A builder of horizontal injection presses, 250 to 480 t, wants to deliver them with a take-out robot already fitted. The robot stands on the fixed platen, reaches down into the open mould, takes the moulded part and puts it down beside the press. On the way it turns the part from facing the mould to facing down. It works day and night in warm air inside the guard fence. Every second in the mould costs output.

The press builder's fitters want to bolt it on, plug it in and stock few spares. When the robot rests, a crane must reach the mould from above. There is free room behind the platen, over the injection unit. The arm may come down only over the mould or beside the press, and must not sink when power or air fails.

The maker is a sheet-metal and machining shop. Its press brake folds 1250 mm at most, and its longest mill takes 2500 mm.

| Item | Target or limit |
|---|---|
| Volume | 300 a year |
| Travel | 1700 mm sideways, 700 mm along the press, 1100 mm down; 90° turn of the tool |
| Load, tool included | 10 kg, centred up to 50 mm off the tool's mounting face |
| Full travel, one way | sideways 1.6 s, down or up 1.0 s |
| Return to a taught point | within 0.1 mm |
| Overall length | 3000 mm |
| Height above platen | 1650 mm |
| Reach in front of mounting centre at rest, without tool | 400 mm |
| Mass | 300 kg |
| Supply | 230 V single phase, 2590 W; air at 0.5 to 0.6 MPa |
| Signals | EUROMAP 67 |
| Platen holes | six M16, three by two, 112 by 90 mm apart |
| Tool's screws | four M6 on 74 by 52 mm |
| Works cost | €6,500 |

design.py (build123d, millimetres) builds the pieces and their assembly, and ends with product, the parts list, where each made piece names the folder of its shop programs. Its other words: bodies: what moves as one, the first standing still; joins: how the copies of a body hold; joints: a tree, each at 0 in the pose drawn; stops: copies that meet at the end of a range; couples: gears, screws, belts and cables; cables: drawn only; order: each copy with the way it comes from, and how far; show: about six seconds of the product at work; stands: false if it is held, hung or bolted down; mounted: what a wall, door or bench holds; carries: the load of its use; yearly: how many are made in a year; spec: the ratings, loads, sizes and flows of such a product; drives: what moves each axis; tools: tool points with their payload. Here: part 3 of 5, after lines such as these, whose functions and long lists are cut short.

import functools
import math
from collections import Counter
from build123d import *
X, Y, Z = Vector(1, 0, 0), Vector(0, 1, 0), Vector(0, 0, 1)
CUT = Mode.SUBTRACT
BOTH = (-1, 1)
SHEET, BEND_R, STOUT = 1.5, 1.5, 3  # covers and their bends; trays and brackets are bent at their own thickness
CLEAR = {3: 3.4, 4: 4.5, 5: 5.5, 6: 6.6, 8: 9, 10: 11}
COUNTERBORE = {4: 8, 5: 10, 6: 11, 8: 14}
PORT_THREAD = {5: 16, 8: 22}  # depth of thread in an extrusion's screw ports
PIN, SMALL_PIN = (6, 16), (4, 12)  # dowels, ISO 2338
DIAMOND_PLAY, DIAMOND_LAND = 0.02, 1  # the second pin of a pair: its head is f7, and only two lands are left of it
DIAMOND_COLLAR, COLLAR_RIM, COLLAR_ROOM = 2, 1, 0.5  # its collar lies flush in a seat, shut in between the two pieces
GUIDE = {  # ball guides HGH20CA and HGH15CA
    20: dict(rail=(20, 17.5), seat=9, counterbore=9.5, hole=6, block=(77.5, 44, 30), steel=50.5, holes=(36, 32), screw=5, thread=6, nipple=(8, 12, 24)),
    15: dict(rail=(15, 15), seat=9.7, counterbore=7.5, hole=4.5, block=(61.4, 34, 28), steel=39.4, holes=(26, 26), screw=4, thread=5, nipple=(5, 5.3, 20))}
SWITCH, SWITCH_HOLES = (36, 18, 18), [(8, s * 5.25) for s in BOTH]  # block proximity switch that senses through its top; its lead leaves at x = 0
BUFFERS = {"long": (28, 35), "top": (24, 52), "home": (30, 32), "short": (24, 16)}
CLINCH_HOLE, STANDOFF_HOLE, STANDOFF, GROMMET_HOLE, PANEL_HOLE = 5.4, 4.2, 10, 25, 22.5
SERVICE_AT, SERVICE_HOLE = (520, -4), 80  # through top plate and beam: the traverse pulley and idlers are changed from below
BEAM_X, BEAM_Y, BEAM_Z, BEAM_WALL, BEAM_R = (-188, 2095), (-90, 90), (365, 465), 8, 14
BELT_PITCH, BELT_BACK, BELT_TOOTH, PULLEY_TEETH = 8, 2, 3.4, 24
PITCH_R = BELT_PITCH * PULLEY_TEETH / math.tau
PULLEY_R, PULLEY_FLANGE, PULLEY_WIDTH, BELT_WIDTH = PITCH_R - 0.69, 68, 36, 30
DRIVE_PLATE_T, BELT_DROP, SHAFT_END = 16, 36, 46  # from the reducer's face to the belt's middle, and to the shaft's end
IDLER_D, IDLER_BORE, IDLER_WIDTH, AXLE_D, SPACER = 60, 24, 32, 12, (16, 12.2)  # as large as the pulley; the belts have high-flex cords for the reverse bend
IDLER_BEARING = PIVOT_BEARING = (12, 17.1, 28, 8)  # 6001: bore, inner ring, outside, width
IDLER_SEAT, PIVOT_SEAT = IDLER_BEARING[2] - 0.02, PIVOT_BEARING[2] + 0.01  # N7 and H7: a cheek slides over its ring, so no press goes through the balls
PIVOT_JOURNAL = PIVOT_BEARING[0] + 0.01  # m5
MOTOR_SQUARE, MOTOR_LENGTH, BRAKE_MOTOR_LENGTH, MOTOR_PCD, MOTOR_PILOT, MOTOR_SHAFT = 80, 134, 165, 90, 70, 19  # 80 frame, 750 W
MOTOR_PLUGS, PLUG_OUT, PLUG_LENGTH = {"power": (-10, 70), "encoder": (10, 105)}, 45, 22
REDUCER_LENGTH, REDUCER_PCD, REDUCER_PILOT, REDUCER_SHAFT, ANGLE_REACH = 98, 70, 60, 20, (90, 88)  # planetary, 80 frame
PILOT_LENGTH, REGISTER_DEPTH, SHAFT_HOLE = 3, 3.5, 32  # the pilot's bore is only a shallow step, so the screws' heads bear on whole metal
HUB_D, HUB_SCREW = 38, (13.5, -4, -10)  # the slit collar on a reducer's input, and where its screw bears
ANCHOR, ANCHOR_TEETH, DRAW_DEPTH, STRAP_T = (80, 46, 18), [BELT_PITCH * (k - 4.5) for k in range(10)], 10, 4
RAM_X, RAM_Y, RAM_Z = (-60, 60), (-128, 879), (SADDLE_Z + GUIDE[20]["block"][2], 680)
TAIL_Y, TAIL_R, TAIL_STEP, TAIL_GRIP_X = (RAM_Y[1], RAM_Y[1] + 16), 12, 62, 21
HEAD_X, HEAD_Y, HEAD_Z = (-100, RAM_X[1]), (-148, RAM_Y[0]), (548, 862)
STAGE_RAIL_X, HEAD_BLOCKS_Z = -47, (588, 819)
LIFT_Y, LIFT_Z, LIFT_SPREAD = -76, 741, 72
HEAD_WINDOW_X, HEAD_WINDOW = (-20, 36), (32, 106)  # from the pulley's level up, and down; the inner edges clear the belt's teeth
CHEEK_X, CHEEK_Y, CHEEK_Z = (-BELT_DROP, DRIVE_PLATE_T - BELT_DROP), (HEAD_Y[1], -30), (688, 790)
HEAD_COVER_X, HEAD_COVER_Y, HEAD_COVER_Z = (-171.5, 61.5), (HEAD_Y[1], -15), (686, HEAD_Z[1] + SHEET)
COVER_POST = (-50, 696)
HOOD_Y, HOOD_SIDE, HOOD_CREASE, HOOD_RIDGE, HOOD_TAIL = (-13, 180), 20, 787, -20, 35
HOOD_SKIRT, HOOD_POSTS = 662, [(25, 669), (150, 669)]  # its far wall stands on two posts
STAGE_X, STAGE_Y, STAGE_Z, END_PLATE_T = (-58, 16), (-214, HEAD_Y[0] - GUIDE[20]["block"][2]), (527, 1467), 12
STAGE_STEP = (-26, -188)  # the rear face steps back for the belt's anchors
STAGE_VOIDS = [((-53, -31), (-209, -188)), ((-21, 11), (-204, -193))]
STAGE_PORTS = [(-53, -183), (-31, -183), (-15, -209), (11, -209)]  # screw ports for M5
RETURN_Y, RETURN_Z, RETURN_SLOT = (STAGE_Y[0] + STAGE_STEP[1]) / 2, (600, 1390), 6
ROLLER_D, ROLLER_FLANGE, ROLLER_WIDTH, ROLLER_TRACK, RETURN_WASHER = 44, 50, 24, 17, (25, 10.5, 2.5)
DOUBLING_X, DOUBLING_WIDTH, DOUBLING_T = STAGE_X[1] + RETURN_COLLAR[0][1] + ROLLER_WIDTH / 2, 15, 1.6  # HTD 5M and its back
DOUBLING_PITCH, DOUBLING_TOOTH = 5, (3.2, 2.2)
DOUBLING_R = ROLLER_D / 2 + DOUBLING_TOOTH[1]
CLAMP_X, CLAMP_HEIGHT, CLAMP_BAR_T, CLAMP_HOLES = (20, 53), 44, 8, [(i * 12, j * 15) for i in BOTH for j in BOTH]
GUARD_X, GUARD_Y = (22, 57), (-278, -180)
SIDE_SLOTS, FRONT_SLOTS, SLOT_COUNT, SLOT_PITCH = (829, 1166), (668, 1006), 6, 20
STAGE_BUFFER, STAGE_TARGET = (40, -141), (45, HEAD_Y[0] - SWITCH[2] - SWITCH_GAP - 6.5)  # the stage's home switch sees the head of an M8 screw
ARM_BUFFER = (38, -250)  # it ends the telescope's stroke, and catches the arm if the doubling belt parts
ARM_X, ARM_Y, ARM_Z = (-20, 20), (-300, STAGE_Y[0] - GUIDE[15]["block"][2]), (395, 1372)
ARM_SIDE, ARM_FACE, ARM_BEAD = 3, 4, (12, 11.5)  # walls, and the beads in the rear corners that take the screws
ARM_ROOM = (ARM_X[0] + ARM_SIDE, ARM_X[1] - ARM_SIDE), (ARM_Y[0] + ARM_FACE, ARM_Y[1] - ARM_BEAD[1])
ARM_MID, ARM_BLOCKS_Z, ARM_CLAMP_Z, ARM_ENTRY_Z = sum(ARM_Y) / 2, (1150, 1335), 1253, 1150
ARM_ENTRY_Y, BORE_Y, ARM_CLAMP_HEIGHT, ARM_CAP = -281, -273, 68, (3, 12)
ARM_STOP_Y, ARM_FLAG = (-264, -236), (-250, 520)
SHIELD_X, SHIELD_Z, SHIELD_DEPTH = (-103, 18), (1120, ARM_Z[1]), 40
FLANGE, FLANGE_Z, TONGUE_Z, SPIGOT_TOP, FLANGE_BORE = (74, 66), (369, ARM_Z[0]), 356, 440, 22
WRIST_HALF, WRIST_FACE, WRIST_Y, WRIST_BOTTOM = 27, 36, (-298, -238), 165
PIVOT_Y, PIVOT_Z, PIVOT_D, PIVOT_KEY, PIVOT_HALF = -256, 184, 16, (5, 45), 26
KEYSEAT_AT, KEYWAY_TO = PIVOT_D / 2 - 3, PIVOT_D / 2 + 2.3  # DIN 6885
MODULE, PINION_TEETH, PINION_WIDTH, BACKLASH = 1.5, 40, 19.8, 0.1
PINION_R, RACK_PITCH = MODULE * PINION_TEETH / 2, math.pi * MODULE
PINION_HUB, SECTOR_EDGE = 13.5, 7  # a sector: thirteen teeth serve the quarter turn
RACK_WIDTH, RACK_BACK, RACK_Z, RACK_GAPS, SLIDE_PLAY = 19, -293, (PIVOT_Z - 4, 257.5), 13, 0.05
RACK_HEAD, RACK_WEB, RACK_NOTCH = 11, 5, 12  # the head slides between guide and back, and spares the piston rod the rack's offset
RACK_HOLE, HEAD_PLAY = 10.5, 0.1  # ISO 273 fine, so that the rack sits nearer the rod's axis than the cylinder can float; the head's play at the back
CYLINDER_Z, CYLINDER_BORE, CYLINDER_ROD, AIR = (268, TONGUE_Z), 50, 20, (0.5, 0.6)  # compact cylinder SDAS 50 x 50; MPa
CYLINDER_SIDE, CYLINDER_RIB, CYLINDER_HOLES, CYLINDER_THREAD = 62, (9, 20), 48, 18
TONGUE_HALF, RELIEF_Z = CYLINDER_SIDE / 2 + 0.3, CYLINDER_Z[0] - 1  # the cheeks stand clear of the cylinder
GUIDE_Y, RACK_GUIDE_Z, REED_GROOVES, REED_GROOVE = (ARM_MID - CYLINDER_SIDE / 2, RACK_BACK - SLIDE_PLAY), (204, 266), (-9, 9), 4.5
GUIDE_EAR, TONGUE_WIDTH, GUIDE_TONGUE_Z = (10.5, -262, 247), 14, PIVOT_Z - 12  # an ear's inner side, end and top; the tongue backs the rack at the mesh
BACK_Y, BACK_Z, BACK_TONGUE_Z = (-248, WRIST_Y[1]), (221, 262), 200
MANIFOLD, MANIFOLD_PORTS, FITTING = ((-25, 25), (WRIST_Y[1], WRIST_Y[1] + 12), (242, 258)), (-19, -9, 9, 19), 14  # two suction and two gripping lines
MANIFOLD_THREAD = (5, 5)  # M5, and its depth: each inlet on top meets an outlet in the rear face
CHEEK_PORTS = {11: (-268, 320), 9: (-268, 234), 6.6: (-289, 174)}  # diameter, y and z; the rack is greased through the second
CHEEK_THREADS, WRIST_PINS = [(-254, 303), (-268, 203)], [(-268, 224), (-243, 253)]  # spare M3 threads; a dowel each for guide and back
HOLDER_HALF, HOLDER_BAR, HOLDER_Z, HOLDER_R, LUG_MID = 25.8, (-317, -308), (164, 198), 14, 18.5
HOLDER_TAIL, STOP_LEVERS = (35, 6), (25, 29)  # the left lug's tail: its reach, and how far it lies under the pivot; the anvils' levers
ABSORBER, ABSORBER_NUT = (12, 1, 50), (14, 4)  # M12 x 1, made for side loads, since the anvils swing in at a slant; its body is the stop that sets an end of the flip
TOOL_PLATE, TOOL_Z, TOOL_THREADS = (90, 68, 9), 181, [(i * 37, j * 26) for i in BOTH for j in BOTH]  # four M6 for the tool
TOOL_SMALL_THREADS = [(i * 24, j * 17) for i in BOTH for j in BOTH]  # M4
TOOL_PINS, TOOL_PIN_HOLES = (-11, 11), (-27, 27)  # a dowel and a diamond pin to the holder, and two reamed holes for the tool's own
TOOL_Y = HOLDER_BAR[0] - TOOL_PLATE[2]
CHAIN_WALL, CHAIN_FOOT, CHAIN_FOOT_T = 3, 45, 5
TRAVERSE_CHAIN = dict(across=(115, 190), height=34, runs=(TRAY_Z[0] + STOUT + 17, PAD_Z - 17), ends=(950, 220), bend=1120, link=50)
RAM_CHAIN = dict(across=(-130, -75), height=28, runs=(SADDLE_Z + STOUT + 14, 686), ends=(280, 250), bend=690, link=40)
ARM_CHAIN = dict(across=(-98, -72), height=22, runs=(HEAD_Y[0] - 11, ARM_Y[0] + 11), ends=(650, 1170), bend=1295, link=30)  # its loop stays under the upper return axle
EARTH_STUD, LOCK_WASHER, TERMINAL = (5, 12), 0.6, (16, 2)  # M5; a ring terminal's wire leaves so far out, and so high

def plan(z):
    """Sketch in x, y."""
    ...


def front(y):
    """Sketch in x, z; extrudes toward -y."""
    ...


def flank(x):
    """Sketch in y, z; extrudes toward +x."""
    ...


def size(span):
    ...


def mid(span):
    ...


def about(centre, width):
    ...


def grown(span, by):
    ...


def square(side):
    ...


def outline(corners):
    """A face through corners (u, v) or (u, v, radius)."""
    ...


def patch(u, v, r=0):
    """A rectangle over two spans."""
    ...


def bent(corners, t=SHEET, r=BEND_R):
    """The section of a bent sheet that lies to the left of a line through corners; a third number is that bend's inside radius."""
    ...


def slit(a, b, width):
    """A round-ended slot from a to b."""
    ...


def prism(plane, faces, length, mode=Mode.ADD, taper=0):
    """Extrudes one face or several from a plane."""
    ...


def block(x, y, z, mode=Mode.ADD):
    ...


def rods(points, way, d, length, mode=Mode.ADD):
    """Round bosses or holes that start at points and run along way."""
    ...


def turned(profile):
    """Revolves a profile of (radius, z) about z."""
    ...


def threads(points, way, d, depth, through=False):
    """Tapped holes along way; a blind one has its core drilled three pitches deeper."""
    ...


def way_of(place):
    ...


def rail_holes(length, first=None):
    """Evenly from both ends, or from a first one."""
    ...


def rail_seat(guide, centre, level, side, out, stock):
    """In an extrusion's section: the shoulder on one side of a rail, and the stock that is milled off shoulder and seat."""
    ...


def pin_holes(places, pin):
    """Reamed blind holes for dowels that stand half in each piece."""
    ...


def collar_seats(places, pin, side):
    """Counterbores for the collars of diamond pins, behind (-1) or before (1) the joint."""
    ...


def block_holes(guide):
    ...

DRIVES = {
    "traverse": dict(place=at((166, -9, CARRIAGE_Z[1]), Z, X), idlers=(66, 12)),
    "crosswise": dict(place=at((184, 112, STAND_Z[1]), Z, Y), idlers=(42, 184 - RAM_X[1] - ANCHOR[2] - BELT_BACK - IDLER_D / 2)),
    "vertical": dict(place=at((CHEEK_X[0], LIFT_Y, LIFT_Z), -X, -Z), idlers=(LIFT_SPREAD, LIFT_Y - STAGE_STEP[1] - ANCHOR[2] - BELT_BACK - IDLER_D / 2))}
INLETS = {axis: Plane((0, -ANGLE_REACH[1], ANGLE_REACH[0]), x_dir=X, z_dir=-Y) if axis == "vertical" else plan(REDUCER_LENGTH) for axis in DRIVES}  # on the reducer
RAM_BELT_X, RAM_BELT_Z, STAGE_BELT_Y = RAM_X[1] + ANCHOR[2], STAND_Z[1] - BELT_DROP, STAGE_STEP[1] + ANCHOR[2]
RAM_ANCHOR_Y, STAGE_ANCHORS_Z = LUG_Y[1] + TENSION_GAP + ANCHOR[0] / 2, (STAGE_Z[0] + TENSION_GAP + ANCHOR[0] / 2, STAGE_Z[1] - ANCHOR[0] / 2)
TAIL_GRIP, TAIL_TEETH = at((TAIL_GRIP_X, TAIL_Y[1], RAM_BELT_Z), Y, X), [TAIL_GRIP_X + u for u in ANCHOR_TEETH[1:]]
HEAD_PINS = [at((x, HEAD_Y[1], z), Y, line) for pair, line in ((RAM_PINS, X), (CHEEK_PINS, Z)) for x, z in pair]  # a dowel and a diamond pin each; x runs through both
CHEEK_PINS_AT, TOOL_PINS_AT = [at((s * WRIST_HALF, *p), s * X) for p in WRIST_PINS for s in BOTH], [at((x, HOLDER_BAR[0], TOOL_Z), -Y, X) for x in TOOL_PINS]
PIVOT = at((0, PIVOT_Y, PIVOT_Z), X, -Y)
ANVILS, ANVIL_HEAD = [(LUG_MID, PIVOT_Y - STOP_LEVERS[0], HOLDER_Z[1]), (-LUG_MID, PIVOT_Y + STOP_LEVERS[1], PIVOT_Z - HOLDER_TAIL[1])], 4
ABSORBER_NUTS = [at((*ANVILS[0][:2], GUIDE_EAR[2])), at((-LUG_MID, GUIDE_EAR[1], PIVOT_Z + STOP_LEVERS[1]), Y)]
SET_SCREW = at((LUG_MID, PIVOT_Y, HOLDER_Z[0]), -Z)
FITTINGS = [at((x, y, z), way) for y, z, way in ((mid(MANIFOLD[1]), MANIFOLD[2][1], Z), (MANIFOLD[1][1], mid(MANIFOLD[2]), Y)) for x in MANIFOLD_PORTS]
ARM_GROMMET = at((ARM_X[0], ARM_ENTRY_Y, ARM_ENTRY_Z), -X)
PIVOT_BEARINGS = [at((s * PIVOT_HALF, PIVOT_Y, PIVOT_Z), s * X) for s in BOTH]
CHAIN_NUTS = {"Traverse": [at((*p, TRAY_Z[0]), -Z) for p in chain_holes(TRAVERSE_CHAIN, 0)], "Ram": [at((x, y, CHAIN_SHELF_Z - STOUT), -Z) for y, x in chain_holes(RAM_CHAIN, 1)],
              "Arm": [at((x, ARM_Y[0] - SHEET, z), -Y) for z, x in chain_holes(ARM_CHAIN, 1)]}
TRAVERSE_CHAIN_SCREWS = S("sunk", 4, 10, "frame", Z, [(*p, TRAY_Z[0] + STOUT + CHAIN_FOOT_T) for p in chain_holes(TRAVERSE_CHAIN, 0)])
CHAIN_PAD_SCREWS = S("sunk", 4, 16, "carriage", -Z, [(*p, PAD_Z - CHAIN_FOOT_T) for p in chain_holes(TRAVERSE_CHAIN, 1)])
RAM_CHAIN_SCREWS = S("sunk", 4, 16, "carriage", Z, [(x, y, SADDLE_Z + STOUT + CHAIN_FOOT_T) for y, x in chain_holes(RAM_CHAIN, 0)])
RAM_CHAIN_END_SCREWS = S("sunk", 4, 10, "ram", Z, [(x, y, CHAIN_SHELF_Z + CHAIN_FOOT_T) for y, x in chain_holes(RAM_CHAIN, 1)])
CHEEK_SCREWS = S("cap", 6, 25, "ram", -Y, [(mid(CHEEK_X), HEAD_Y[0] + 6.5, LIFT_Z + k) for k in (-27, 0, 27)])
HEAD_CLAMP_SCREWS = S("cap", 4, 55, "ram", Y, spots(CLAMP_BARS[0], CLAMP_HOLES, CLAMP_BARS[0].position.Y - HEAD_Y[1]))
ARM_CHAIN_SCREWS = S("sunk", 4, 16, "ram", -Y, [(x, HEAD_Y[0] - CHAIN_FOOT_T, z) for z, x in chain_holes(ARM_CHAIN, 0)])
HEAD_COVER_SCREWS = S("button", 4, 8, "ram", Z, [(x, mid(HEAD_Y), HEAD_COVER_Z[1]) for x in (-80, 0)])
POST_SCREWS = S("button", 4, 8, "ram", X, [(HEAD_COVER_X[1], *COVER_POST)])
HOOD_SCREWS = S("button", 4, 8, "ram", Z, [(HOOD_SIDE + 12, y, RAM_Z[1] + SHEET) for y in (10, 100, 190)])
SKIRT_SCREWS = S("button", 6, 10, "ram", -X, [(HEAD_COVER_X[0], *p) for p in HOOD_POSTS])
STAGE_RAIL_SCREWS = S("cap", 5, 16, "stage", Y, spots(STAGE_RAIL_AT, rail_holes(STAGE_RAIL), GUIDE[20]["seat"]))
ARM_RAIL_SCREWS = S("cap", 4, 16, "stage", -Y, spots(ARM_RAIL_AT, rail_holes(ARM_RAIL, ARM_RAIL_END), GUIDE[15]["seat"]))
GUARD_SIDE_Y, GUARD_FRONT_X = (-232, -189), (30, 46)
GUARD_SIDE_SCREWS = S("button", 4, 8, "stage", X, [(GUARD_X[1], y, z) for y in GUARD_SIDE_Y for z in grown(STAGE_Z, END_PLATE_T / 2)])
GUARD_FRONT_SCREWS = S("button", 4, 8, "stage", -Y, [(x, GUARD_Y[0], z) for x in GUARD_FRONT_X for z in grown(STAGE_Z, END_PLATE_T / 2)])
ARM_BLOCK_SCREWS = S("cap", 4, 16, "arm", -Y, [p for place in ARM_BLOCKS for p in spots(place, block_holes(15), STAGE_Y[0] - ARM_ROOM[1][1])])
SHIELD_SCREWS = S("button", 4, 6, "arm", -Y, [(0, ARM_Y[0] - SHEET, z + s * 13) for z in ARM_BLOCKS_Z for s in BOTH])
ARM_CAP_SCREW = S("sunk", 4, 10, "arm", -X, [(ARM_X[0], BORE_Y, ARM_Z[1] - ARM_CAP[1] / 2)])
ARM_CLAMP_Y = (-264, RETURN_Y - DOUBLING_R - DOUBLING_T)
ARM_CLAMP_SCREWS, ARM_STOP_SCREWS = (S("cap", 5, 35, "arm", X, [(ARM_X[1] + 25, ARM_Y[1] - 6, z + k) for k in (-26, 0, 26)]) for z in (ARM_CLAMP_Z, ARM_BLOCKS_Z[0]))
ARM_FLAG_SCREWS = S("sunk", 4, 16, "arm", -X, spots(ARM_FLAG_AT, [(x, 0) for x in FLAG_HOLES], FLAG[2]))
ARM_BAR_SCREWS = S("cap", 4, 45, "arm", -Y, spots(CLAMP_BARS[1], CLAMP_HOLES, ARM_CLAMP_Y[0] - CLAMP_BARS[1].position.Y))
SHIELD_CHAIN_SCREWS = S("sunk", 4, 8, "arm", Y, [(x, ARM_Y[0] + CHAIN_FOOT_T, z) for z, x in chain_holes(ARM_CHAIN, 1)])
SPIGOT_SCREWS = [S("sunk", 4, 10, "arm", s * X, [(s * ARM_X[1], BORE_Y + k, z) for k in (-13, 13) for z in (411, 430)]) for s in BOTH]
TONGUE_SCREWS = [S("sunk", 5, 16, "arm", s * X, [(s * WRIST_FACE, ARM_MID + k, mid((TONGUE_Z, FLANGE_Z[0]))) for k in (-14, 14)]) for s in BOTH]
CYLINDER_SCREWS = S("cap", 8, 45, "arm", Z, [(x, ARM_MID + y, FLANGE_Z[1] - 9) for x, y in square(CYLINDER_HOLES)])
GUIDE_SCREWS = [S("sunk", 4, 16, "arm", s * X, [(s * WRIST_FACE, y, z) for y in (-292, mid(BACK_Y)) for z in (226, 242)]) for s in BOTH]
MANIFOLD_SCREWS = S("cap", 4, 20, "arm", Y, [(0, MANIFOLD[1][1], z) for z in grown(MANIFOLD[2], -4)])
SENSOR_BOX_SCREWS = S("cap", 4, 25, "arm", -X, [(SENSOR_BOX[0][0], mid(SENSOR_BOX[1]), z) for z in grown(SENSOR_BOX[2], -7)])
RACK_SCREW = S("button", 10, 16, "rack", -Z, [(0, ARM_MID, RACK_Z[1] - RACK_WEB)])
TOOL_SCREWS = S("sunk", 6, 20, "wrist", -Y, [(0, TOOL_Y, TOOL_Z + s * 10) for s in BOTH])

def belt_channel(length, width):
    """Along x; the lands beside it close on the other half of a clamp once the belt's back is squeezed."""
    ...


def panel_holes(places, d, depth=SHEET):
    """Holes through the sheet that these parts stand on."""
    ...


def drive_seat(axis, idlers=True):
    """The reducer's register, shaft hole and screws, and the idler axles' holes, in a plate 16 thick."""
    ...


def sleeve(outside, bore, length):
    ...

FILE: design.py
def make_short_spacer():
    return sleeve(*SPACER, -IDLER_WIDTH / 2 - HEAD_WINDOW_X[0] - 0.1)


def make_long_spacer():
    return sleeve(*SPACER, HEAD_WINDOW_X[1] - IDLER_WIDTH / 2 - 0.1)


def make_reducer_cheek():
    (y0, y1), (z0, z1) = CHEEK_Y, CHEEK_Z
    with BuildPart() as cheek:
        prism(flank(CHEEK_X[0]), outline([(y0, z0), (y1, z0, 10), (y1, z1, 10), (y0, z1)]), DRIVE_PLATE_T)
        drive_seat("vertical", idlers=False)
        CHEEK_SCREWS.tap()
        pin_holes(HEAD_PINS[2:], PIN)
        threads([(CHEEK_X[1], *COVER_POST)], -X, 4, DRIVE_PLATE_T, through=True)
    return cheek.part


def make_head_clamp():
    """Holds the doubling belt's rear run to the head."""
    with BuildPart() as clamp:
        block(about(DOUBLING_X, size(CLAMP_X)), (RETURN_Y + DOUBLING_R + DOUBLING_T, HEAD_Y[0]), about(LIFT_Z, CLAMP_HEIGHT))
        HEAD_CLAMP_SCREWS.clear()
    return clamp.part


def doubling_channel():
    return belt_channel(CLAMP_HEIGHT, DOUBLING_WIDTH).rotate(Axis.Z, 90)


def doubling_grooves():
    return [slit((-DOUBLING_WIDTH / 2, v), (DOUBLING_WIDTH / 2, v), DOUBLING_TOOTH[0]) for v in (DOUBLING_PITCH * (k - 3.5) for k in range(8))]


def make_clamp_bar():
    """Takes eight teeth of the doubling belt."""
    with BuildPart() as bar:
        with BuildSketch(plan(-DOUBLING_T)):
            RectangleRounded(size(CLAMP_X), CLAMP_HEIGHT, 2)
        extrude(amount=CLAMP_BAR_T)
        prism(plan(-DOUBLING_T), doubling_channel(), DOUBLING_T, CUT)
        prism(plan(-DOUBLING_T), doubling_grooves(), DOUBLING_T + DOUBLING_TOOTH[1], CUT)
        threads([(*p, -DOUBLING_T) for p in CLAMP_HOLES], Z, 4, CLAMP_BAR_T, through=True)
    return bar.part


def make_head_cover():
    (x0, x1), (y0, y1), (z0, z1), r = HEAD_COVER_X, HEAD_COVER_Y, HEAD_COVER_Z, 6
    with BuildPart() as cover:
        prism(front(y1 - r - SHEET - 1), bent([(x1, z0), (x1, z1), (x0, z1), (x0, 790)], r=r), y1 - y0 - r - SHEET - 1)
        prism(plan(z0), bent([(x1, y1 - 20), (x1, y1), (HOOD_SIDE + 2, y1)], r=r), z1 - z0 - r - SHEET - 2)
        prism(plan(z1 - SHEET), outline([(HEAD_X[0] + 6, y0), (HEAD_X[0] + 6, HEAD_Y[0], 3), (14, HEAD_Y[0], 3), (14, y0)]), SHEET)  # the tab on the head plate
        prism(plan(z1 - SHEET), patch((x0 + 12, HOOD_RIDGE), (y1 - 10, y1)), SHEET)
        HEAD_COVER_SCREWS.clear()
        POST_SCREWS.clear()
    return cover.part


def make_hood():
    (y0, y1), top, left = HOOD_Y, HEAD_COVER_Z[1], HEAD_COVER_X[0]
    crease, ridge = Vector(HOOD_SIDE, 0, HOOD_CREASE), Vector(HOOD_RIDGE, 0, top)
    facet = Plane(crease, x_dir=Y, z_dir=Y.cross(ridge - crease))
    slope = (ridge - crease).length
    with BuildPart() as hood:
        prism(front(y1 + HOOD_TAIL), bent([(HOOD_SIDE + 20, RAM_Z[1] + SHEET), (HOOD_SIDE, RAM_Z[1] + SHEET), (HOOD_SIDE, HOOD_CREASE), (HOOD_RIDGE, top), (left, top), (left, HOOD_SKIRT)], r=3),
              size(HOOD_Y) + HOOD_TAIL)
        # Its tail is raked back along the sloping facet
        block((left - 1, HOOD_RIDGE + 3), (y1, y1 + HOOD_TAIL), (HOOD_SKIRT, top + 1), CUT)
        prism(facet.offset(-3), outline([(y1 + HOOD_TAIL, 5), (y1 + HOOD_TAIL, slope), (y1, slope), (y1, slope - 10)]), 6, CUT)
        prism(flank(HOOD_SIDE - SHEET), [slit((y, z + 12), (y + 14, z), 4) for y in range(4, 180, 20) for z in (698, 720, 742)], SHEET, CUT)
        HOOD_SCREWS.clear()
        SKIRT_SCREWS.clear()
    return hood.part


# ======================================================================== first stage

def stage_section(stock=0):
    (x0, x1), (y0, y1), (step_x, step_y) = STAGE_X, STAGE_Y, STAGE_STEP
    with BuildSketch() as section:
        add(outline([(x0, y0, 1), (x1, y0, 1), (x1, step_y, 1), (step_x, step_y, 1), (step_x, y1, 1), (x0, y1, 1)]))
        add(rail_seat(20, STAGE_RAIL_X, y1, 1, 1, stock) + rail_seat(15, 0, y0, -1, -1, stock))
        add([patch(*void, 3) for void in STAGE_VOIDS], mode=CUT)
        with Locations(*STAGE_PORTS):
            Circle(2.1, mode=CUT)
    return section.face()


def return_slot():
    """The upper axle slides in it, to tension the doubling belt."""
    return slit(*[(RETURN_Y, z) for z in about(RETURN_Z[1], RETURN_SLOT)], AXLE_D + 0.2)


def make_stage():
    section = stage_section()
    with BuildPart() as stage:
        prism(plan(STAGE_Z[0]), section, size(STAGE_Z))
        rods([(STAGE_X[0], RETURN_Y, RETURN_Z[0])], X, AXLE_D, size(STAGE_X), CUT)
        prism(flank(STAGE_X[0]), return_slot(), size(STAGE_X), CUT)
        STAGE_RAIL_SCREWS.tap(through=21)
        ARM_RAIL_SCREWS.tap(through=22)
        for way, z in zip((Z, -Z), STAGE_Z):
            threads([(*p, z) for p in STAGE_PORTS], way, 5, PORT_THREAD[5], through=True)
    return stage.part


def make_stage_end_plate():
    x, y, half = GUARD_X[1] - SHEET, GUARD_Y[0] + SHEET, END_PLATE_T / 2
    with BuildPart() as plate:
        with BuildSketch():
            add(outline([(STAGE_X[0] - 2, STAGE_Y[0], 2), (23, STAGE_Y[0], 7), (23, y, 2), (x, y, 4), (x, -128, 6), (26, -128, 6), (26, -161, 7), (-14, -161, 4),
                         (-28, STAGE_Y[1] + 2, 7), (STAGE_X[0] - 2, STAGE_Y[1] + 2, 2)]))
        extrude(amount=END_PLATE_T)
        rods([(*p, 0) for p in (*STAGE_PORTS, (0, RETURN_Y))], Z, CLEAR[5], END_PLATE_T, CUT)
        rods([(0, STAGE_BELT_Y - DRAW_DEPTH, 0)], Z, CLEAR[8], END_PLATE_T, CUT)
        threads([(*p, 0) for p in (STAGE_BUFFER, ARM_BUFFER)], Z, 6, END_PLATE_T, through=True)
        threads([(*STAGE_TARGET, 0)], Z, 8, END_PLATE_T, through=True)
        threads([(x, v, half) for v in GUARD_SIDE_Y], -X, 4, 9)
        threads([(u, y, half) for u in GUARD_FRONT_X], Y, 4, 9)
    return plate.part


def make_stage_cover():
    (x0, x1), (y0, y1), z = GUARD_X, GUARD_Y, grown(STAGE_Z, END_PLATE_T)
    with BuildPart() as cover:
        prism(plan(z[0]), bent([(x0, y0), (x1, y0), (x1, y1)]), size(z))
        steps = [k * SLOT_PITCH for k in range(SLOT_COUNT)]
        prism(flank(x1 - SHEET), [slit((-244, first + k), (-195, first + k + 49), 6) for first in SIDE_SLOTS for k in steps], SHEET, CUT)
        prism(front(y0 + SHEET), [slit((28, first + k), (46, first + k + 27), 5) for first in FRONT_SLOTS for k in steps], SHEET, CUT)
        GUARD_SIDE_SCREWS.clear()
        GUARD_FRONT_SCREWS.clear()
    return cover.part


# ======================================================================== arm and wrist

def arm_section():
    (_, side), (fore, seat), bead = *ARM_ROOM, ARM_X[1] - ARM_BEAD[0]
    right = [(side, fore, 1), (side, seat, 0.5), (bead, seat, 1), (bead, ARM_Y[1] - ARM_FACE, 2)]
    with BuildSketch() as section:
        add(patch(ARM_X, ARM_Y, 4.5))
        add(outline(right + [(-u, v, r) for u, v, r in right[::-1]]), mode=CUT)
    return section.face()


def make_arm():
    section = arm_section()
    with BuildPart() as arm:
        prism(plan(ARM_Z[0]), section, size(ARM_Z))
        panel_holes([ARM_GROMMET], GROMMET_HOLE, ARM_SIDE)  # the tubes' way in
        rods([(p.X, ARM_Y[0], p.Z) for p in ARM_BLOCK_SCREWS.seats], Y, 7.5, ARM_FACE + 1, CUT)  # the blocks' screws pass through these
        for screws, depth in ((ARM_CLAMP_SCREWS, 39), (ARM_STOP_SCREWS, 39), (ARM_FLAG_SCREWS, 24), (SHIELD_SCREWS, 7)):
            screws.tap(through=depth)
        for screws in (ARM_BLOCK_SCREWS, ARM_CAP_SCREW, *SPIGOT_SCREWS):
            screws.clear()
    return arm.part


def arm_spigot():
    """0.2 clear all round, for the extrusion's tolerance."""
    return patch(*(grown(span, -0.2) for span in ARM_ROOM), 3)


def make_arm_cap():
    with BuildPart() as cap:
        prism(plan(ARM_Z[1]), patch(ARM_X, ARM_Y, 4.5), ARM_CAP[0])
        prism(plan(ARM_Z[1]), arm_spigot(), -ARM_CAP[1])
        ARM_CAP_SCREW.tap()
    return cap.part


def make_arm_clamp():
    """Holds the doubling belt's front run to the arm."""
    with BuildPart() as clamp:
        block(CLAMP_X, ARM_CLAMP_Y, about(ARM_CLAMP_Z, ARM_CLAMP_HEIGHT))
        ARM_CLAMP_SCREWS.clear(sink=10)
        ARM_BAR_SCREWS.clear()
    return clamp.part


def make_arm_stop():
    """Meets the buffer on the stage's lower end plate."""
    with BuildPart() as stop:
        block(CLAMP_X, ARM_STOP_Y, about(ARM_BLOCKS_Z[0], ARM_CLAMP_HEIGHT))
        ARM_STOP_SCREWS.clear(sink=10)
    return stop.part


def make_chain_shield():
    """The slotted bracket at the arm's top, which carries the end of the arm's chain."""
    (x0, x1), (z0, z1), y, room = SHIELD_X, SHIELD_Z, ARM_Y[0] - SHEET, BEND_R + SHEET + 1
    with BuildPart() as shield:
        with BuildSketch(front(ARM_Y[0])):
            add(outline([(x0 + room, z0 + room), (x1, z0 + room), (x1, 1178, 2), (-36, 1178, 4), (-36, 1298, 4), (x1, 1298, 2), (x1, z1, 2), (x0 + room, z1)]))
            add([slit((-84, z), (-54, z + 30), 5) for z in range(1242, 1300, 19)], mode=CUT)
            add([slit((-88, z), (-46, z), 5) for z in (1146, 1159)], mode=CUT)
        extrude(amount=SHEET)
        prism(plan(z0 + room + 1), bent([(x0, y + SHIELD_DEPTH), (x0, y), (x0 + 2 * room, y)]), z1 - z0 - room - 1)
        prism(flank(x0 + room + 1), bent([(y, z0 + 2 * room), (y, z0), (y + SHIELD_DEPTH, z0)]), ARM_X[0] - x0 - room - 3)
        SHIELD_SCREWS.clear()
        panel_holes(CHAIN_NUTS["Arm"], CLINCH_HOLE)
    return shield.part


def flange_slot():
    return slit((0, BORE_Y), (0, BORE_Y + 42), FLANGE_BORE + 1)


def flange_tongue():
    return patch(about(0, 2 * TONGUE_HALF), about(ARM_MID, CYLINDER_SIDE), 1)


def make_wrist_flange():
    with BuildPart() as flange:
        prism(plan(FLANGE_Z[0]), patch(about(0, FLANGE[0]), about(ARM_MID, FLANGE[1]), 3), size(FLANGE_Z))
        prism(plan(FLANGE_Z[1]), arm_spigot(), SPIGOT_TOP - FLANGE_Z[1])
        prism(plan(TONGUE_Z), flange_tongue(), FLANGE_Z[0] - TONGUE_Z)
        # The tubes come down the bore and leave by the slot behind
        rods([(0, BORE_Y, TONGUE_Z)], Z, FLANGE_BORE, SPIGOT_TOP - TONGUE_Z, CUT)
        prism(plan(TONGUE_Z), flange_slot(), FLANGE_Z[0] - TONGUE_Z, CUT)
        CYLINDER_SCREWS.clear(sink=9)
        for screws in (*SPIGOT_SCREWS, *TONGUE_SCREWS):
            screws.tap()
    return flange.part


def cheek_relief():
    return patch(grown(WRIST_Y, 8), (RELIEF_Z, FLANGE_Z[0] + 8), 7)


def rib_window():
    """For the rib that has the cylinder's ports"""
    return patch(about(ARM_MID, CYLINDER_RIB[1] + 2), grown(CYLINDER_Z, 1), 3)


def ring_relief():
    """In the floor of a bearing's seat: the inner ring runs clear of it."""
    return Pos(PIVOT_Y, PIVOT_Z) * Face(Wire.make_circle(11))


def wrist_cheek(k):
    s, (y0, y1), thick, floor = BOTH[k], WRIST_Y, WRIST_FACE - WRIST_HALF, PIVOT_HALF + PIVOT_BEARING[3]
    with BuildPart() as cheek:
        prism(flank(s * WRIST_HALF), outline([(y0, WRIST_BOTTOM, 6), (y1, WRIST_BOTTOM, 2), (y1, FLANGE_Z[0]), (y0, FLANGE_Z[0])]), s * thick)
        prism(flank(s * WRIST_HALF), cheek_relief(), s * (TONGUE_HALF - WRIST_HALF), CUT)
        rods([PIVOT_BEARINGS[k].position], s * X, PIVOT_SEAT, PIVOT_BEARING[3], CUT)
        prism(flank(s * floor), ring_relief(), s * 0.5, CUT)
        pin_holes(CHEEK_PINS_AT[k::2], SMALL_PIN)
        if s < 0:
            prism(flank(-WRIST_FACE), rib_window(), thick, CUT)
            SENSOR_BOX_SCREWS.tap(through=30)
        else:
            for d, spot in CHEEK_PORTS.items():
                rods([(WRIST_HALF, *spot)], X, d, thick, CUT)
            threads([(WRIST_FACE, *spot) for spot in CHEEK_THREADS], -X, 3, thick, through=True)
        for screws in (TONGUE_SCREWS, GUIDE_SCREWS):
            screws[k].clear()
    return cheek.part


def make_left_cheek():
    return wrist_cheek(0)


def make_right_cheek():
    return wrist_cheek(1)


def guide_grooves():
    """They carry on the grooves in the cylinder's face."""
    return [slit((x, RACK_GUIDE_Z[0] + 14), (x, RACK_GUIDE_Z[1] + 4), REED_GROOVE) for x in REED_GROOVES]


def tongued(z, end):
    """In x and z: a plate between the cheeks, with a tongue that reaches down between the holder's lugs."""
    right = [(TONGUE_WIDTH / 2, end, 3), (TONGUE_WIDTH / 2, z[0], 5), (WRIST_HALF, z[0], 0), (WRIST_HALF, z[1], 0)]
    return outline(right + [(-u, v, r) for u, v, r in right[::-1]])


def guide_ears():
    inner, _, top = GUIDE_EAR
    return [patch((s * inner, s * WRIST_HALF), (RACK_GUIDE_Z[0], top)) for s in BOTH]


def make_rack_guide():
    """Backs the rack; each of its ears holds a shock absorber."""
    with BuildPart() as guide:
        prism(front(GUIDE_Y[1]), tongued(RACK_GUIDE_Z, GUIDE_TONGUE_Z), size(GUIDE_Y))
        prism(front(GUIDE_EAR[1]), guide_ears(), GUIDE_EAR[1] - GUIDE_Y[1])
        prism(front(GUIDE_Y[0]), guide_grooves(), -2, CUT)
        for nut_place in ABSORBER_NUTS:
            rods([nut_place.position], -way_of(nut_place), ABSORBER[0], ABSORBER[2], CUT)
        rods([(WRIST_HALF, *CHEEK_PORTS[9])], -X, CLEAR[6], WRIST_HALF, CUT)
        pin_holes(CHEEK_PINS_AT[:2], SMALL_PIN)
        for screws in GUIDE_SCREWS:
            screws.tap()
    return guide.part


def make_wrist_back():
    """Ties the cheeks behind, guides the rack's head and carries the manifold."""
    with BuildPart() as back:
        prism(front(BACK_Y[1]), tongued(BACK_Z, BACK_TONGUE_Z), size(BACK_Y))
        MANIFOLD_SCREWS.tap(through=24)
        pin_holes(CHEEK_PINS_AT[2:], SMALL_PIN)
        for screws in GUIDE_SCREWS:
            screws.tap()
    return back.part


def make_tool_manifold():
    """The tool's tubes leave it to the rear, clear of the holder's swinging tail."""
    with BuildPart() as manifold:
        block(*MANIFOLD)
        for port in FITTINGS:
            threads([port.position], -way_of(port), *MANIFOLD_THREAD)
        MANIFOLD_SCREWS.clear()
    return manifold.part


def rack_blank():
    """A bar with a head for the piston rod; the screw's head lies in its notch."""
    (z0, z1), tip, notch, rear = RACK_Z, PIVOT_Y - PINION_R + MODULE, ARM_MID + RACK_NOTCH, BACK_Y[0] - HEAD_PLAY
    return outline([(RACK_BACK, z0, 4), (tip, z0), (tip, z1 - RACK_WEB, 3), (notch, z1 - RACK_WEB, 3), (notch, z1 - RACK_HEAD), (rear, z1 - RACK_HEAD, 1), (rear, z1, 1), (RACK_BACK, z1, 1)])


def make_rack():
    pitch, line, lean = RACK_PITCH, PIVOT_Y - PINION_R, math.tan(math.radians(20))
    tip, root, half = line + MODULE, line - 1.25 * MODULE, pitch / 4 + BACKLASH / 4
    with BuildPart() as rack:
        with BuildSketch(flank(-RACK_WIDTH / 2)):
            add(rack_blank())
            for z in (PIVOT_Z + k * pitch for k in range(-1, RACK_GAPS - 1)):
                Polygon((root, z + half + (root - line) * lean), (root, z - half - (root - line) * lean), (tip, z - half - MODULE * lean), (tip, z + half + MODULE * lean), align=None, mode=CUT)
        extrude(amount=RACK_WIDTH)
        rods(RACK_SCREW.seats, Z, RACK_HOLE, RACK_WEB, CUT)
    return rack.part


def keyed_bore(plane, length):
    """The pivot's bore with its keyway toward the plane's x."""
    rods([plane.origin], plane.z_dir, PIVOT_D, length, CUT)
    prism(plane, patch((0, KEYWAY_TO), about(0, PIVOT_KEY[0])), length, CUT)


def pinion_blank():
    """A quarter of the tip circle and a little more, on a hub."""
    far = 2 * PINION_R
    with BuildSketch() as blank:
        Circle(PINION_R + MODULE)
        add(patch((-SECTOR_EDGE, far), (-far, SECTOR_EDGE)), mode=Mode.INTERSECT)
        Circle(PINION_HUB)
        fillet([v for v in blank.vertices() if math.isclose(math.hypot(v.X, v.Y), PINION_HUB, abs_tol=0.01) and math.isclose(max(-v.X, v.Y), SECTOR_EDGE, abs_tol=0.01)], 6)
    return blank.face()


def make_pinion():
    base, tip, root = PINION_R * math.cos(math.radians(20)), PINION_R + MODULE, PINION_R - 1.25 * MODULE

    def flank_point(r, side, k):
        roll = lambda radius: math.tan(a := math.acos(min(base / radius, 1))) - a
        angle = math.tau * k / PINION_TEETH + side * ((math.pi * MODULE - BACKLASH) / 4 / PINION_R + roll(PINION_R) - roll(r))
        return r * math.cos(angle), r * math.sin(angle)

    blank = pinion_blank()
    with BuildPart() as pinion:
        with BuildSketch(plan(-PINION_WIDTH / 2)):
            with BuildLine():
                for k in range(PINION_TEETH):
                    for side in BOTH:
                        ThreePointArc(*(flank_point(r, side, k) for r in (root, PINION_R, tip)))
                    RadiusArc(flank_point(tip, -1, k), flank_point(tip, 1, k), -tip)
                    RadiusArc(flank_point(root, 1, k), flank_point(root, -1, k + 1), -root)
            make_face()
            add(blank, mode=Mode.INTERSECT)
        extrude(amount=PINION_WIDTH)
        keyed_bore(plan(-PINION_WIDTH / 2), PINION_WIDTH)
    return pinion.part


def pivot_profile():
    r, journal, end = PIVOT_D / 2, PIVOT_JOURNAL / 2, PIVOT_HALF + PIVOT_BEARING[3]
    half = [(r, PIVOT_HALF - 0.35), (r - 0.3, PIVOT_HALF - 0.05), (journal, PIVOT_HALF - 0.05), (journal, end - 0.5), (journal - 0.5, end)]
    return [(u, -v) for u, v in half[::-1]] + half


def pivot_keyseat():
    key, long = PIVOT_KEY
    return slit((0, (key - long) / 2), (0, (long - key) / 2), key)


def make_pivot():
    profile = pivot_profile()
    with BuildPart() as pivot:
        turned([(0, profile[0][1]), *profile, (0, profile[-1][1])])
        prism(flank(KEYSEAT_AT), pivot_keyseat(), 3, CUT)
    return pivot.part


def holder_gap():
    return patch(about(0, PINION_WIDTH + 0.2), (HOLDER_BAR[1], PIVOT_Y + HOLDER_TAIL[0] + 8), 4.5)


def holder_lug(tailed):
    """In y and z; the left one has the tail that ends the flip at 90 degrees."""
    fore, rear, (z0, z1), end, ledge = HOLDER_BAR[0], PIVOT_Y + HOLDER_R, HOLDER_Z, PIVOT_Y + HOLDER_TAIL[0], PIVOT_Z - HOLDER_TAIL[1]
    back = [(end, z0, 1), (end, ledge), (rear, ledge, HOLDER_TAIL[1])] if tailed else [(rear, z0, 1)]
    return outline([(fore, z0), *back, (rear, z1, HOLDER_R), (fore, z1)])


def make_tool_holder():
    z0, z1 = HOLDER_Z
    with BuildPart() as holder:
        prism(flank(-HOLDER_HALF), holder_lug(True), HOLDER_HALF)
        prism(flank(0), holder_lug(False), HOLDER_HALF)
        prism(plan(z0), holder_gap(), z1 - z0, CUT)
        keyed_bore(Plane(PIVOT).offset(-HOLDER_HALF), 2 * HOLDER_HALF)
        TOOL_SCREWS.tap(through=21)
        pin_holes(TOOL_PINS_AT, SMALL_PIN)
        threads([SET_SCREW.position], Z, 5, PIVOT_Z - z0, through=True)  # for the set screw that takes up the key's play
        threads(ANVILS[:1], -Z, 6, 14)
        threads(ANVILS[1:], -Z, 6, z1 - z0, through=True)
    return holder.part


def make_tool_plate():
    wide, high, thick = TOOL_PLATE
    with BuildPart() as plate:
        with BuildSketch(front(HOLDER_BAR[0])):
            corner = [(wide / 2 - 4, high / 2 - 22, 7), (wide / 2, high / 2 - 15, 6), (wide / 2, high / 2, 7), (wide / 2 - 17, high / 2, 6), (wide / 2 - 24, high / 2 - 4, 7)]
            top = corner + [(-u, v, r) for u, v, r in corner[::-1]]
            add(outline([(u, TOOL_Z + v, r) for u, v, r in top + [(-u, -v, r) for u, v, r in top]]))
        extrude(amount=thick)
        threads([(x, TOOL_Y, TOOL_Z + z) for x, z in TOOL_THREADS], Y, 6, thick, through=True)
        threads([(x, TOOL_Y, TOOL_Z + z) for x, z in TOOL_SMALL_THREADS], Y, 4, thick, through=True)
        rods([(x, TOOL_Y, TOOL_Z) for x in TOOL_PINS + TOOL_PIN_HOLES], Y, SMALL_PIN[0], thick, CUT)
        collar_seats(TOOL_PINS_AT[1:], SMALL_PIN, 1)
        TOOL_SCREWS.clear()
    return plate.part


# ======================================================================== bought parts

HEADS = {"cap": {3: 5.5, 4: 7, 5: 8.5, 6: 10, 8: 13}, "button": {3: 5.7, 4: 7.6, 5: 9.5, 6: 10.5, 8: 14, 10: 17.5}}
SOCKETS = {3: 2.5, 4: 3, 5: 4, 6: 5, 8: 6, 10: 8}
NUTS = {3: (5.5, 2.4), 4: (7, 3.2), 5: (8, 4.7), 6: (10, 5.2), 8: (13, 6.8), 10: (16, 8.4)}


def hexagon(flats):
    return Face(Wire.make_polygon([Vector(flats / math.sqrt(3), 0).rotate(Axis.Z, 60 * k) for k in range(6)]))


@functools.cache
def screw(kind, d, length):
    r = d / 2
    if kind == "cap":
        top, head = d, [(r, 0), (HEADS[kind][d] / 2, 0), (HEADS[kind][d] / 2, 0.9 * d), (0.45 * HEADS[kind][d], d)]
    elif kind == "button":
        top, head = 0.55 * d, [(r, 0), (HEADS[kind][d] / 2, 0), (HEADS[kind][d] / 2, 0.1 * d), (0.4 * HEADS[kind][d], 0.38 * d), (0.24 * HEADS[kind][d], 0.55 * d)]
    elif kind == "sunk":
        top, head = 0, [(r, -0.62 * d), (1.12 * d, 0)]
    else:
        top, head = 0, [(r, 0)]
    with BuildPart() as bolt:
        turned([(0, -length), (r - 0.5, -length), (r, 0.5 - length), *head, (0, top)])
        if kind == "hex":
            prism(plan(0), hexagon(NUTS[d][0]), ANVIL_HEAD)
        else:
            prism(plan(top), hexagon(SOCKETS[d] - (kind != "cap") * d / 6), -d * (0.55 if kind == "cap" else 0.33), CUT)
    return bolt.part


def nut(d, flats, high):
    with BuildPart() as part:
        prism(plan(0), hexagon(flats), high)
        rods([(0, 0, 0)], Z, d, high, CUT)
    return part.part


def make_clip():
    with BuildPart() as clip:
        rods([(0, 0, 0)], Z, 20, 1.2)
        rods([(0, 0, 0)], Z, 10, 1.2, CUT)
        prism(plan(0), outline([(0, -4.4), (3, -4.4), (11, -6), (11, 6), (3, 4.4), (0, 4.4)]), 1.2, CUT)
    return clip.part


def revolved(profile):
    with BuildPart() as part:
        turned(profile)
    return part.part


def dowel(d, length):
    r, lead = d / 2, d / 10
    return revolved([(0, 0), (r - lead, 0), (r, lead), (r, length - lead), (r - lead, length), (0, length)])


def diamond_pin(d, length, side):
    """Its shank is pressed in below z = 0. Its head is relieved along x, so it only keeps the piece from turning about the dowel."""
    r, land, lead, half = (d - DIAMOND_PLAY) / 2, DIAMOND_LAND, d / 10, length / 2
    with BuildPart() as pin:
        turned([(0, 0), (r, 0), (r, half - lead), (r - lead, half), (0, half)])
        prism(plan(0), outline([(land / 2, -r), (d / 3, 0), (land / 2, r), (-land / 2, r), (-d / 3, 0), (-land / 2, -r)]), half, Mode.INTERSECT)
        turned([(0, -half), (d / 2 - lead, -half), (d / 2, lead - half), (d / 2, 0), (0, 0)])
        rods([(0, 0, 0)], side * Z, d + 2 * COLLAR_RIM, DIAMOND_COLLAR)
    return pin.part


def make_clinch_nut():
    return revolved([(2, -0.9), (2.7, -0.9), (2.7, 0), (3.95, 0), (3.95, 2), (2, 2)])


def key(width, length):
    """DIN 6885 A; it lies along z, and stands on x = 0."""
    with BuildPart() as part:
        prism(flank(0), slit((0, (width - length) / 2), (0, (length - width) / 2), width), width)
    return part.part

def rail_section(guide, play=0.0):
    wide, high = GUIDE[guide]["rail"]
    side = [(wide / 2, -play), (wide / 2, 0.3 * high), (0.35 * wide, 0.42 * high), (0.35 * wide, 0.62 * high), (wide / 2, 0.76 * high), (wide / 2, 0.9 * high), (0.42 * wide, high + play)]
    return outline([(u + play, v) for u, v in side] + [(-u - play, v) for u, v in side[::-1]])


def rail(guide, length, first=None):
    sizes = GUIDE[guide]
    with BuildPart() as part:
        prism(flank(0), rail_section(guide), length)
        rods([(*p, 0) for p in rail_holes(length, first)], Z, sizes["hole"], sizes["seat"], CUT)
        rods([(*p, sizes["seat"]) for p in rail_holes(length, first)], Z, sizes["counterbore"], 10, CUT)
    return part.part


def guide_block(guide):
    """Steel body, end caps with wipers, grease nipple; z = 0 is the rail's seat."""
    sizes = GUIDE[guide]
    long, wide, high = sizes["block"]
    with BuildPart() as part:
        block(about(0, sizes["steel"]), about(0, wide), (4.6, high))
        block(about(0, long), about(0, wide - 1.5), (4.6, high - 1.5))
        prism(flank(-long), rail_section(guide, 0.04), 2 * long, CUT)
        rods([(*p, high) for p in block_holes(guide)], -Z, sizes["screw"], sizes["thread"], CUT)
        rods([(long / 2, 0, sizes["nipple"][2])], X, *sizes["nipple"][:2])
    return part.part


def motor(length):
    """Flange on z = 0, body above, plugs toward +y."""
    half, corner = MOTOR_SQUARE / 2 - 2, 25
    quarter = [(half, corner - 6), (half - 3, corner), (corner + 3, corner), (corner, corner + 3), (corner, half - 3), (corner - 6, half)]
    body = [(u * c - v * s, u * s + v * c) for c, s in ((1, 0), (0, 1), (-1, 0), (0, -1)) for u, v in quarter]
    with BuildPart() as case_:
        prism(plan(0), patch(about(0, MOTOR_SQUARE), about(0, MOTOR_SQUARE), 4), 8)
        prism(plan(8), outline(body), length - 11)
        prism(plan(length - 3), outline(body), 3, taper=30)
        rods([(0, 0, 0)], -Z, MOTOR_PILOT, 3)
        for x, z in MOTOR_PLUGS.values():
            block(about(x, 18), (half - 1, PLUG_OUT + 7), about(z, PLUG_LENGTH))
        rods([(*p, 0) for p in square(MOTOR_PCD / math.sqrt(2))], Z, 6, 8, CUT)
        rods([(0, 0, -3)], Z, MOTOR_SHAFT + 0.1, 60, CUT)
    return case_.part


def make_motor_shaft():
    r = MOTOR_SHAFT / 2
    return revolved([(0, -35), (r - 0.5, -35), (r, -34.5), (r, 56.95), (0, 56.95)])


def reducer(axis):
    """Output face on z = 0; the motor stands on top, or on the -y side of the right-angle one."""
    inlet, angled = INLETS[axis], axis == "vertical"
    frame = patch(about(0, MOTOR_SQUARE), about(0, MOTOR_SQUARE), 6)
    with BuildPart() as case_:
        prism(plan(0), frame, ANGLE_REACH[0] + MOTOR_SQUARE / 2 if angled else 50)
        rods([(0, 0, 0)], -Z, REDUCER_PILOT - 0.02, PILOT_LENGTH)
        rods([inlet.origin], -inlet.z_dir, 68, 50)
        prism(inlet, frame, -18)
        rods([inlet.origin], -inlet.z_dir, MOTOR_PILOT + 0.04, 3.5, CUT)
        rods([inlet.origin], -inlet.z_dir, 30.1, ANGLE_REACH[1] if angled else 50, CUT)
        rods([inlet.origin], -inlet.z_dir, HUB_D + 2, 17, CUT)
        rods([inlet.from_local_coords(HUB_SCREW)], -inlet.y_dir, 9, MOTOR_SQUARE, CUT)
        rods([(0, 0, -5)], Z, 25.1, 105.05 if angled else 56, CUT)
        rods([inlet.from_local_coords(p) for p in square(MOTOR_PCD / math.sqrt(2))], -inlet.z_dir, 5, 15, CUT)
        rods([(*p, 0) for p in square(REDUCER_PCD / math.sqrt(2))], Z, 6, 14, CUT)
    return case_.part


def reducer_input(reach):
    """The clamping hub; z = 0 is the motor's flange."""
    r = MOTOR_SHAFT / 2
    with BuildPart() as hub:
        turned([(0, -reach), (12.5, -reach), (15, 2.5 - reach), (15, -16), (HUB_D / 2, -16), (HUB_D / 2, -4), (r, -4), (r, -35), (0, -35)])
        block((0, HUB_D), about(0, 1), (-30, 0), CUT)
        rods([HUB_SCREW], -Y, COUNTERBORE[4], HUB_D, CUT)
        rods([HUB_SCREW], Y, CLEAR[4], -HUB_SCREW[1], CUT)
        rods([HUB_SCREW], Y, 4, HUB_D, CUT)
    return hub.part


def reducer_output(top):
    r, shoulder = REDUCER_SHAFT / 2, PULLEY_WIDTH / 2 - BELT_DROP
    with BuildPart() as shaft:
        turned([(0, 18 - SHAFT_END), (3, 18 - SHAFT_END), (3, -SHAFT_END), (r - 0.5, -SHAFT_END), (r, 0.5 - SHAFT_END), (r, shoulder), (12.5, shoulder), (12.5, top), (0, top)])
        prism(flank(r - 3.5), slit((0, -39), (0, -25), 6), 4, CUT)
    return shaft.part


def make_pulley():
    """On a drive's axes."""
    (low, high), root, face = about(-BELT_DROP, PULLEY_WIDTH), BELT_WIDTH / 2 + 0.1, PULLEY_WIDTH / 2
    flange = [(0, root), (PULLEY_R, root), (PULLEY_R + 0.6, root + 0.9), (PULLEY_FLANGE / 2, face - 1.5), (PULLEY_FLANGE / 2, face), (0, face)]
    with BuildPart() as pulley:
        with BuildSketch(plan(low)):
            Circle(PULLEY_R)
            with PolarLocations(PULLEY_R - 0.9, PULLEY_TEETH, start_angle=180 / PULLEY_TEETH):
                Circle(2.6, mode=CUT)
        extrude(amount=PULLEY_WIDTH)
        for s in BOTH:
            turned([(r, s * z - BELT_DROP) for r, z in flange])
        rods([(0, 0, low)], Z, REDUCER_SHAFT + 0.02, PULLEY_WIDTH, CUT)
        rods([(0, 0, -SHAFT_END - 0.5)], -Z, 28, 10, CUT)
        block((0, REDUCER_SHAFT / 2 + 2.8), about(0, 6), (low, high), CUT)
    return pulley.part


def belt_teeth(centres):
    """The toothed side of an 8M belt: along, and below its back."""
    return [(c + u, v) for c in centres for u, v in ((-2.2, 0), (-1.4, -BELT_TOOTH), (1.4, -BELT_TOOTH), (2.2, 0))]


def belt_run(length):
    """From the outer end of one anchor along +x to the outer end of the next; length is between their middles."""
    end, width = ANCHOR[0] / 2 - 0.5, BELT_WIDTH
    with BuildPart() as belt:
        prism(front(width / 2), outline([(-end, BELT_BACK), (-end, 0), *belt_teeth(range(int(ANCHOR_TEETH[0]), length + int(end), BELT_PITCH)), (length + end, 0), (length + end, BELT_BACK)]), width)
    return belt.part


def make_crosswise_belt():
    """Along the ram's side and round its tail, where it lies still; its teeth on the bend are left out"""
    r, width = TAIL_R + BELT_TOOTH, BELT_WIDTH
    start, stop = RAM_ANCHOR_Y + ANCHOR_TEETH[0] - 3.5, TAIL_TEETH[0] - 3.5
    side = [(RAM_BELT_X + v, u) for u, v in belt_teeth(range(int(RAM_ANCHOR_Y + ANCHOR_TEETH[0]), int(TAIL_Y[1] - r - 3), BELT_PITCH))]
    tail = [(u, TAIL_Y[1] + v) for u, v in belt_teeth(TAIL_TEETH)][::-1]
    with BuildPart() as belt:
        prism(plan(RAM_BELT_Z - width / 2), outline([(RAM_BELT_X, start), *side, (RAM_BELT_X, TAIL_Y[1], r), *tail, (stop, TAIL_Y[1]), (stop, TAIL_Y[1] + BELT_BACK),
                                                     (RAM_BELT_X + BELT_BACK, TAIL_Y[1] + BELT_BACK, r + BELT_BACK), (RAM_BELT_X + BELT_BACK, start)]), width)
    return belt.part


def belt_wrap(axis):
    """The loop that a belt makes round idlers and pulley. It travels along the belt, so it is drawn apart from the run, on its pitch line and with one tooth"""
    (a, b), width = DRIVES[axis]["idlers"], BELT_WIDTH
    r1, r2 = PITCH_R + BELT_BACK / 2, IDLER_D / 2 + BELT_BACK / 2 + 0.02
    angle = math.atan2(b, a) - math.acos((r1 + r2) / math.hypot(a, b))
    c, s = math.cos(angle), math.sin(angle)
    with BuildPart() as wrap:
        with BuildSketch(plan(-BELT_DROP - width / 2)):
            with BuildLine():
                ThreePointArc((-r1 * c, r1 * s), (0, -r1), (r1 * c, r1 * s))
                for k in BOTH:
                    Line((k * r1 * c, r1 * s), (k * (a - r2 * c), b - r2 * s))
                    ThreePointArc((k * (a - r2 * c), b - r2 * s), (k * (a - 0.8 * r2), b + 0.6 * r2), (k * a, b + r2))
            trace(line_width=BELT_BACK)
            add(patch(about(0, 4 * a), (b + IDLER_D / 2, b + IDLER_D)), mode=CUT)
            add(patch(about(0, 2), (-r1, -PULLEY_R - 0.01)))
        extrude(amount=width, dir=Z)
    return wrap.part


def make_doubling_belt():
    """Endless; its back is drawn, with one tooth at each idler"""
    ends = [(RETURN_Y, z) for z in RETURN_Z]
    with BuildPart() as belt:
        prism(flank(DOUBLING_X - DOUBLING_WIDTH / 2), slit(*ends, 2 * (DOUBLING_R + DOUBLING_T)), DOUBLING_WIDTH)
        prism(flank(DOUBLING_X - DOUBLING_WIDTH / 2), slit(*ends, 2 * DOUBLING_R), DOUBLING_WIDTH, CUT)
        prism(flank(DOUBLING_X - DOUBLING_WIDTH / 2), [patch((RETURN_Y - DOUBLING_R - 0.5, RETURN_Y - ROLLER_D / 2), about(z, 2)) for z in RETURN_Z], DOUBLING_WIDTH)
    return belt.part


CHAINS = {"Traverse": (TRAVERSE_CHAIN, front(TRAVERSE_CHAIN["across"][1]), (1, 1)), "Ram": (RAM_CHAIN, flank(RAM_CHAIN["across"][0]), (1, -1)),
          "Arm": (ARM_CHAIN, Plane((ARM_CHAIN["across"][1], 0, 0), x_dir=Z, z_dir=-X), (1, 1))}  # sizes, plane of one side, and whether each end link's foot lies outside
CHAIN_SCREWS = {"Traverse": (TRAVERSE_CHAIN_SCREWS, CHAIN_PAD_SCREWS), "Ram": (RAM_CHAIN_SCREWS, RAM_CHAIN_END_SCREWS), "Arm": (ARM_CHAIN_SCREWS, SHIELD_CHAIN_SCREWS)}


def chain_foot(name, run):
    """The span of an end link's foot, square to the run."""
    chain, _, outside = CHAINS[name]
    out = math.copysign(1, chain["runs"][run] - mid(chain["runs"])) * outside[run]
    return sorted(chain["runs"][run] + out * (chain["height"] / 2 - k) for k in (0, CHAIN_FOOT_T))


@functools.cache
def whole_chain(name):
    chain, plane, _ = CHAINS[name]
    (first, second), bend, link, half, wide = chain["runs"], chain["bend"], chain["link"], chain["height"] / 2, size(chain["across"])
    r, out = abs(second - first) / 2, math.copysign(1, first - second)
    joints = [(Vector(u, level), Vector(0, way)) for end, level, way in zip(chain["ends"], chain["runs"], (out, -out)) for u in range(bend - link // 2, end + CHAIN_FOOT + 8, -link)]
    count = round(math.pi * r / link)
    for k in range(count):
        normal = Vector(0, out).rotate(Axis.Z, -out * 180 * (k + 0.5) / count)
        joints.append((Vector(bend, mid(chain["runs"])) + normal * r, normal))

    def bar(p, n, near, far, long):
        return outline([tuple(p + n * v + Z.cross(n) * u)[:2] for u, v in ((-long / 2, near), (long / 2, near), (long / 2, far), (-long / 2, far))])

    band = outline([(chain["ends"][0], first + out * half), (bend + r + half, first + out * half, r + half), (bend + r + half, second - out * half, r + half), (chain["ends"][1], second - out * half),
                    (chain["ends"][1], second + out * half), (bend + r - half, second + out * half, r - half), (bend + r - half, first - out * half, r - half), (chain["ends"][0], first - out * half)])
    with BuildPart() as links:
        for offset, face in ((0, 0), (wide - CHAIN_WALL, wide - 0.8)):
            prism(plane.offset(offset), band, CHAIN_WALL)
            rods([plane.from_local_coords((p.X, p.Y, face)) for p, _ in joints], plane.z_dir, 0.7 * half, 0.8, CUT)
        prism(plane.offset(1), [bar(p, n, s * (half - 3), s * (half - 0.8), link * 0.36) for p, n in joints for s in BOTH], wide - 2)
        prism(plane, [patch((end, end + CHAIN_FOOT), chain_foot(name, run)) for run, end in enumerate(chain["ends"])], wide)
        for screws in CHAIN_SCREWS[name]:
            screws.clear()
    return links.part


def chain_part(name, moving):
    """A chain rolls as it goes; it is drawn as the part that stays and the part that travels"""
    chain, plane, _ = CHAINS[name]
    (first, second), far = chain["runs"], 3000
    zone = {"Traverse": patch((0, chain["bend"]), about(first, 60)), "Ram": patch((0, far), (0, first + chain["height"] / 2)), "Arm": patch((0, chain["bend"]), about(second, 60))}[name]
    whole = whole_chain(name)
    with BuildPart() as part:
        add(whole)
        prism(plane.offset(-1), zone, size(chain["across"]) + 2, Mode.INTERSECT if moving == (name == "Arm") else CUT)
    return part.part


def buffer(kind):
    d, long = BUFFERS[kind]
    return revolved([(0, -10), (3, -10), (3, 0), (d / 2, 0), (d / 2, long, 3), (0, long)])


def make_switch():
    with BuildPart() as switch:
        prism(flank(0), patch(about(0, SWITCH[1]), (0, SWITCH[2]), 0.5), SWITCH[0])
        rods([(*p, 0) for p in SWITCH_HOLES], Z, CLEAR[3], SWITCH[2], CUT)
        rods([(*p, SWITCH[2] - 3) for p in SWITCH_HOLES], Z, 6, 3, CUT)
    return switch.part


def grommet(wall):
    r = GROMMET_HOLE / 2
    return revolved([(r - 3, 2), (r + 2, 2), (r + 2, 0), (r, 0), (r, -wall), (r + 1, -wall), (r, -wall - 2), (r - 3, -wall - 2)])


def make_service_plug():
    r = SERVICE_HOLE / 2
    return revolved([(0, 1.5), (r + 2, 1.5), (r + 2, 0), (r, 0), (r, -BEAM_WALL), (r + 0.5, -BEAM_WALL), (r - 0.5, -BEAM_WALL - 3), (r - 1.5, -BEAM_WALL - 3), (r - 1.5, 0), (0, 0)])


def make_ring_terminal():
    out, high = TERMINAL
    with BuildPart() as terminal:
        rods([(0, 0, 0)], Z, 10, 1)
        block((0, out), about(0, 3), (0, 1))
        rods([(out, 0, high)], -X, 3.8, 9)
        rods([(0, 0, 0)], Z, 5.3, 1, CUT)
    return terminal.part


def plain_screw(d, span):
    """A stud or a set screw."""
    return revolved([(0, span[0]), (d / 2, span[0]), (d / 2, span[1]), (0, span[1])])
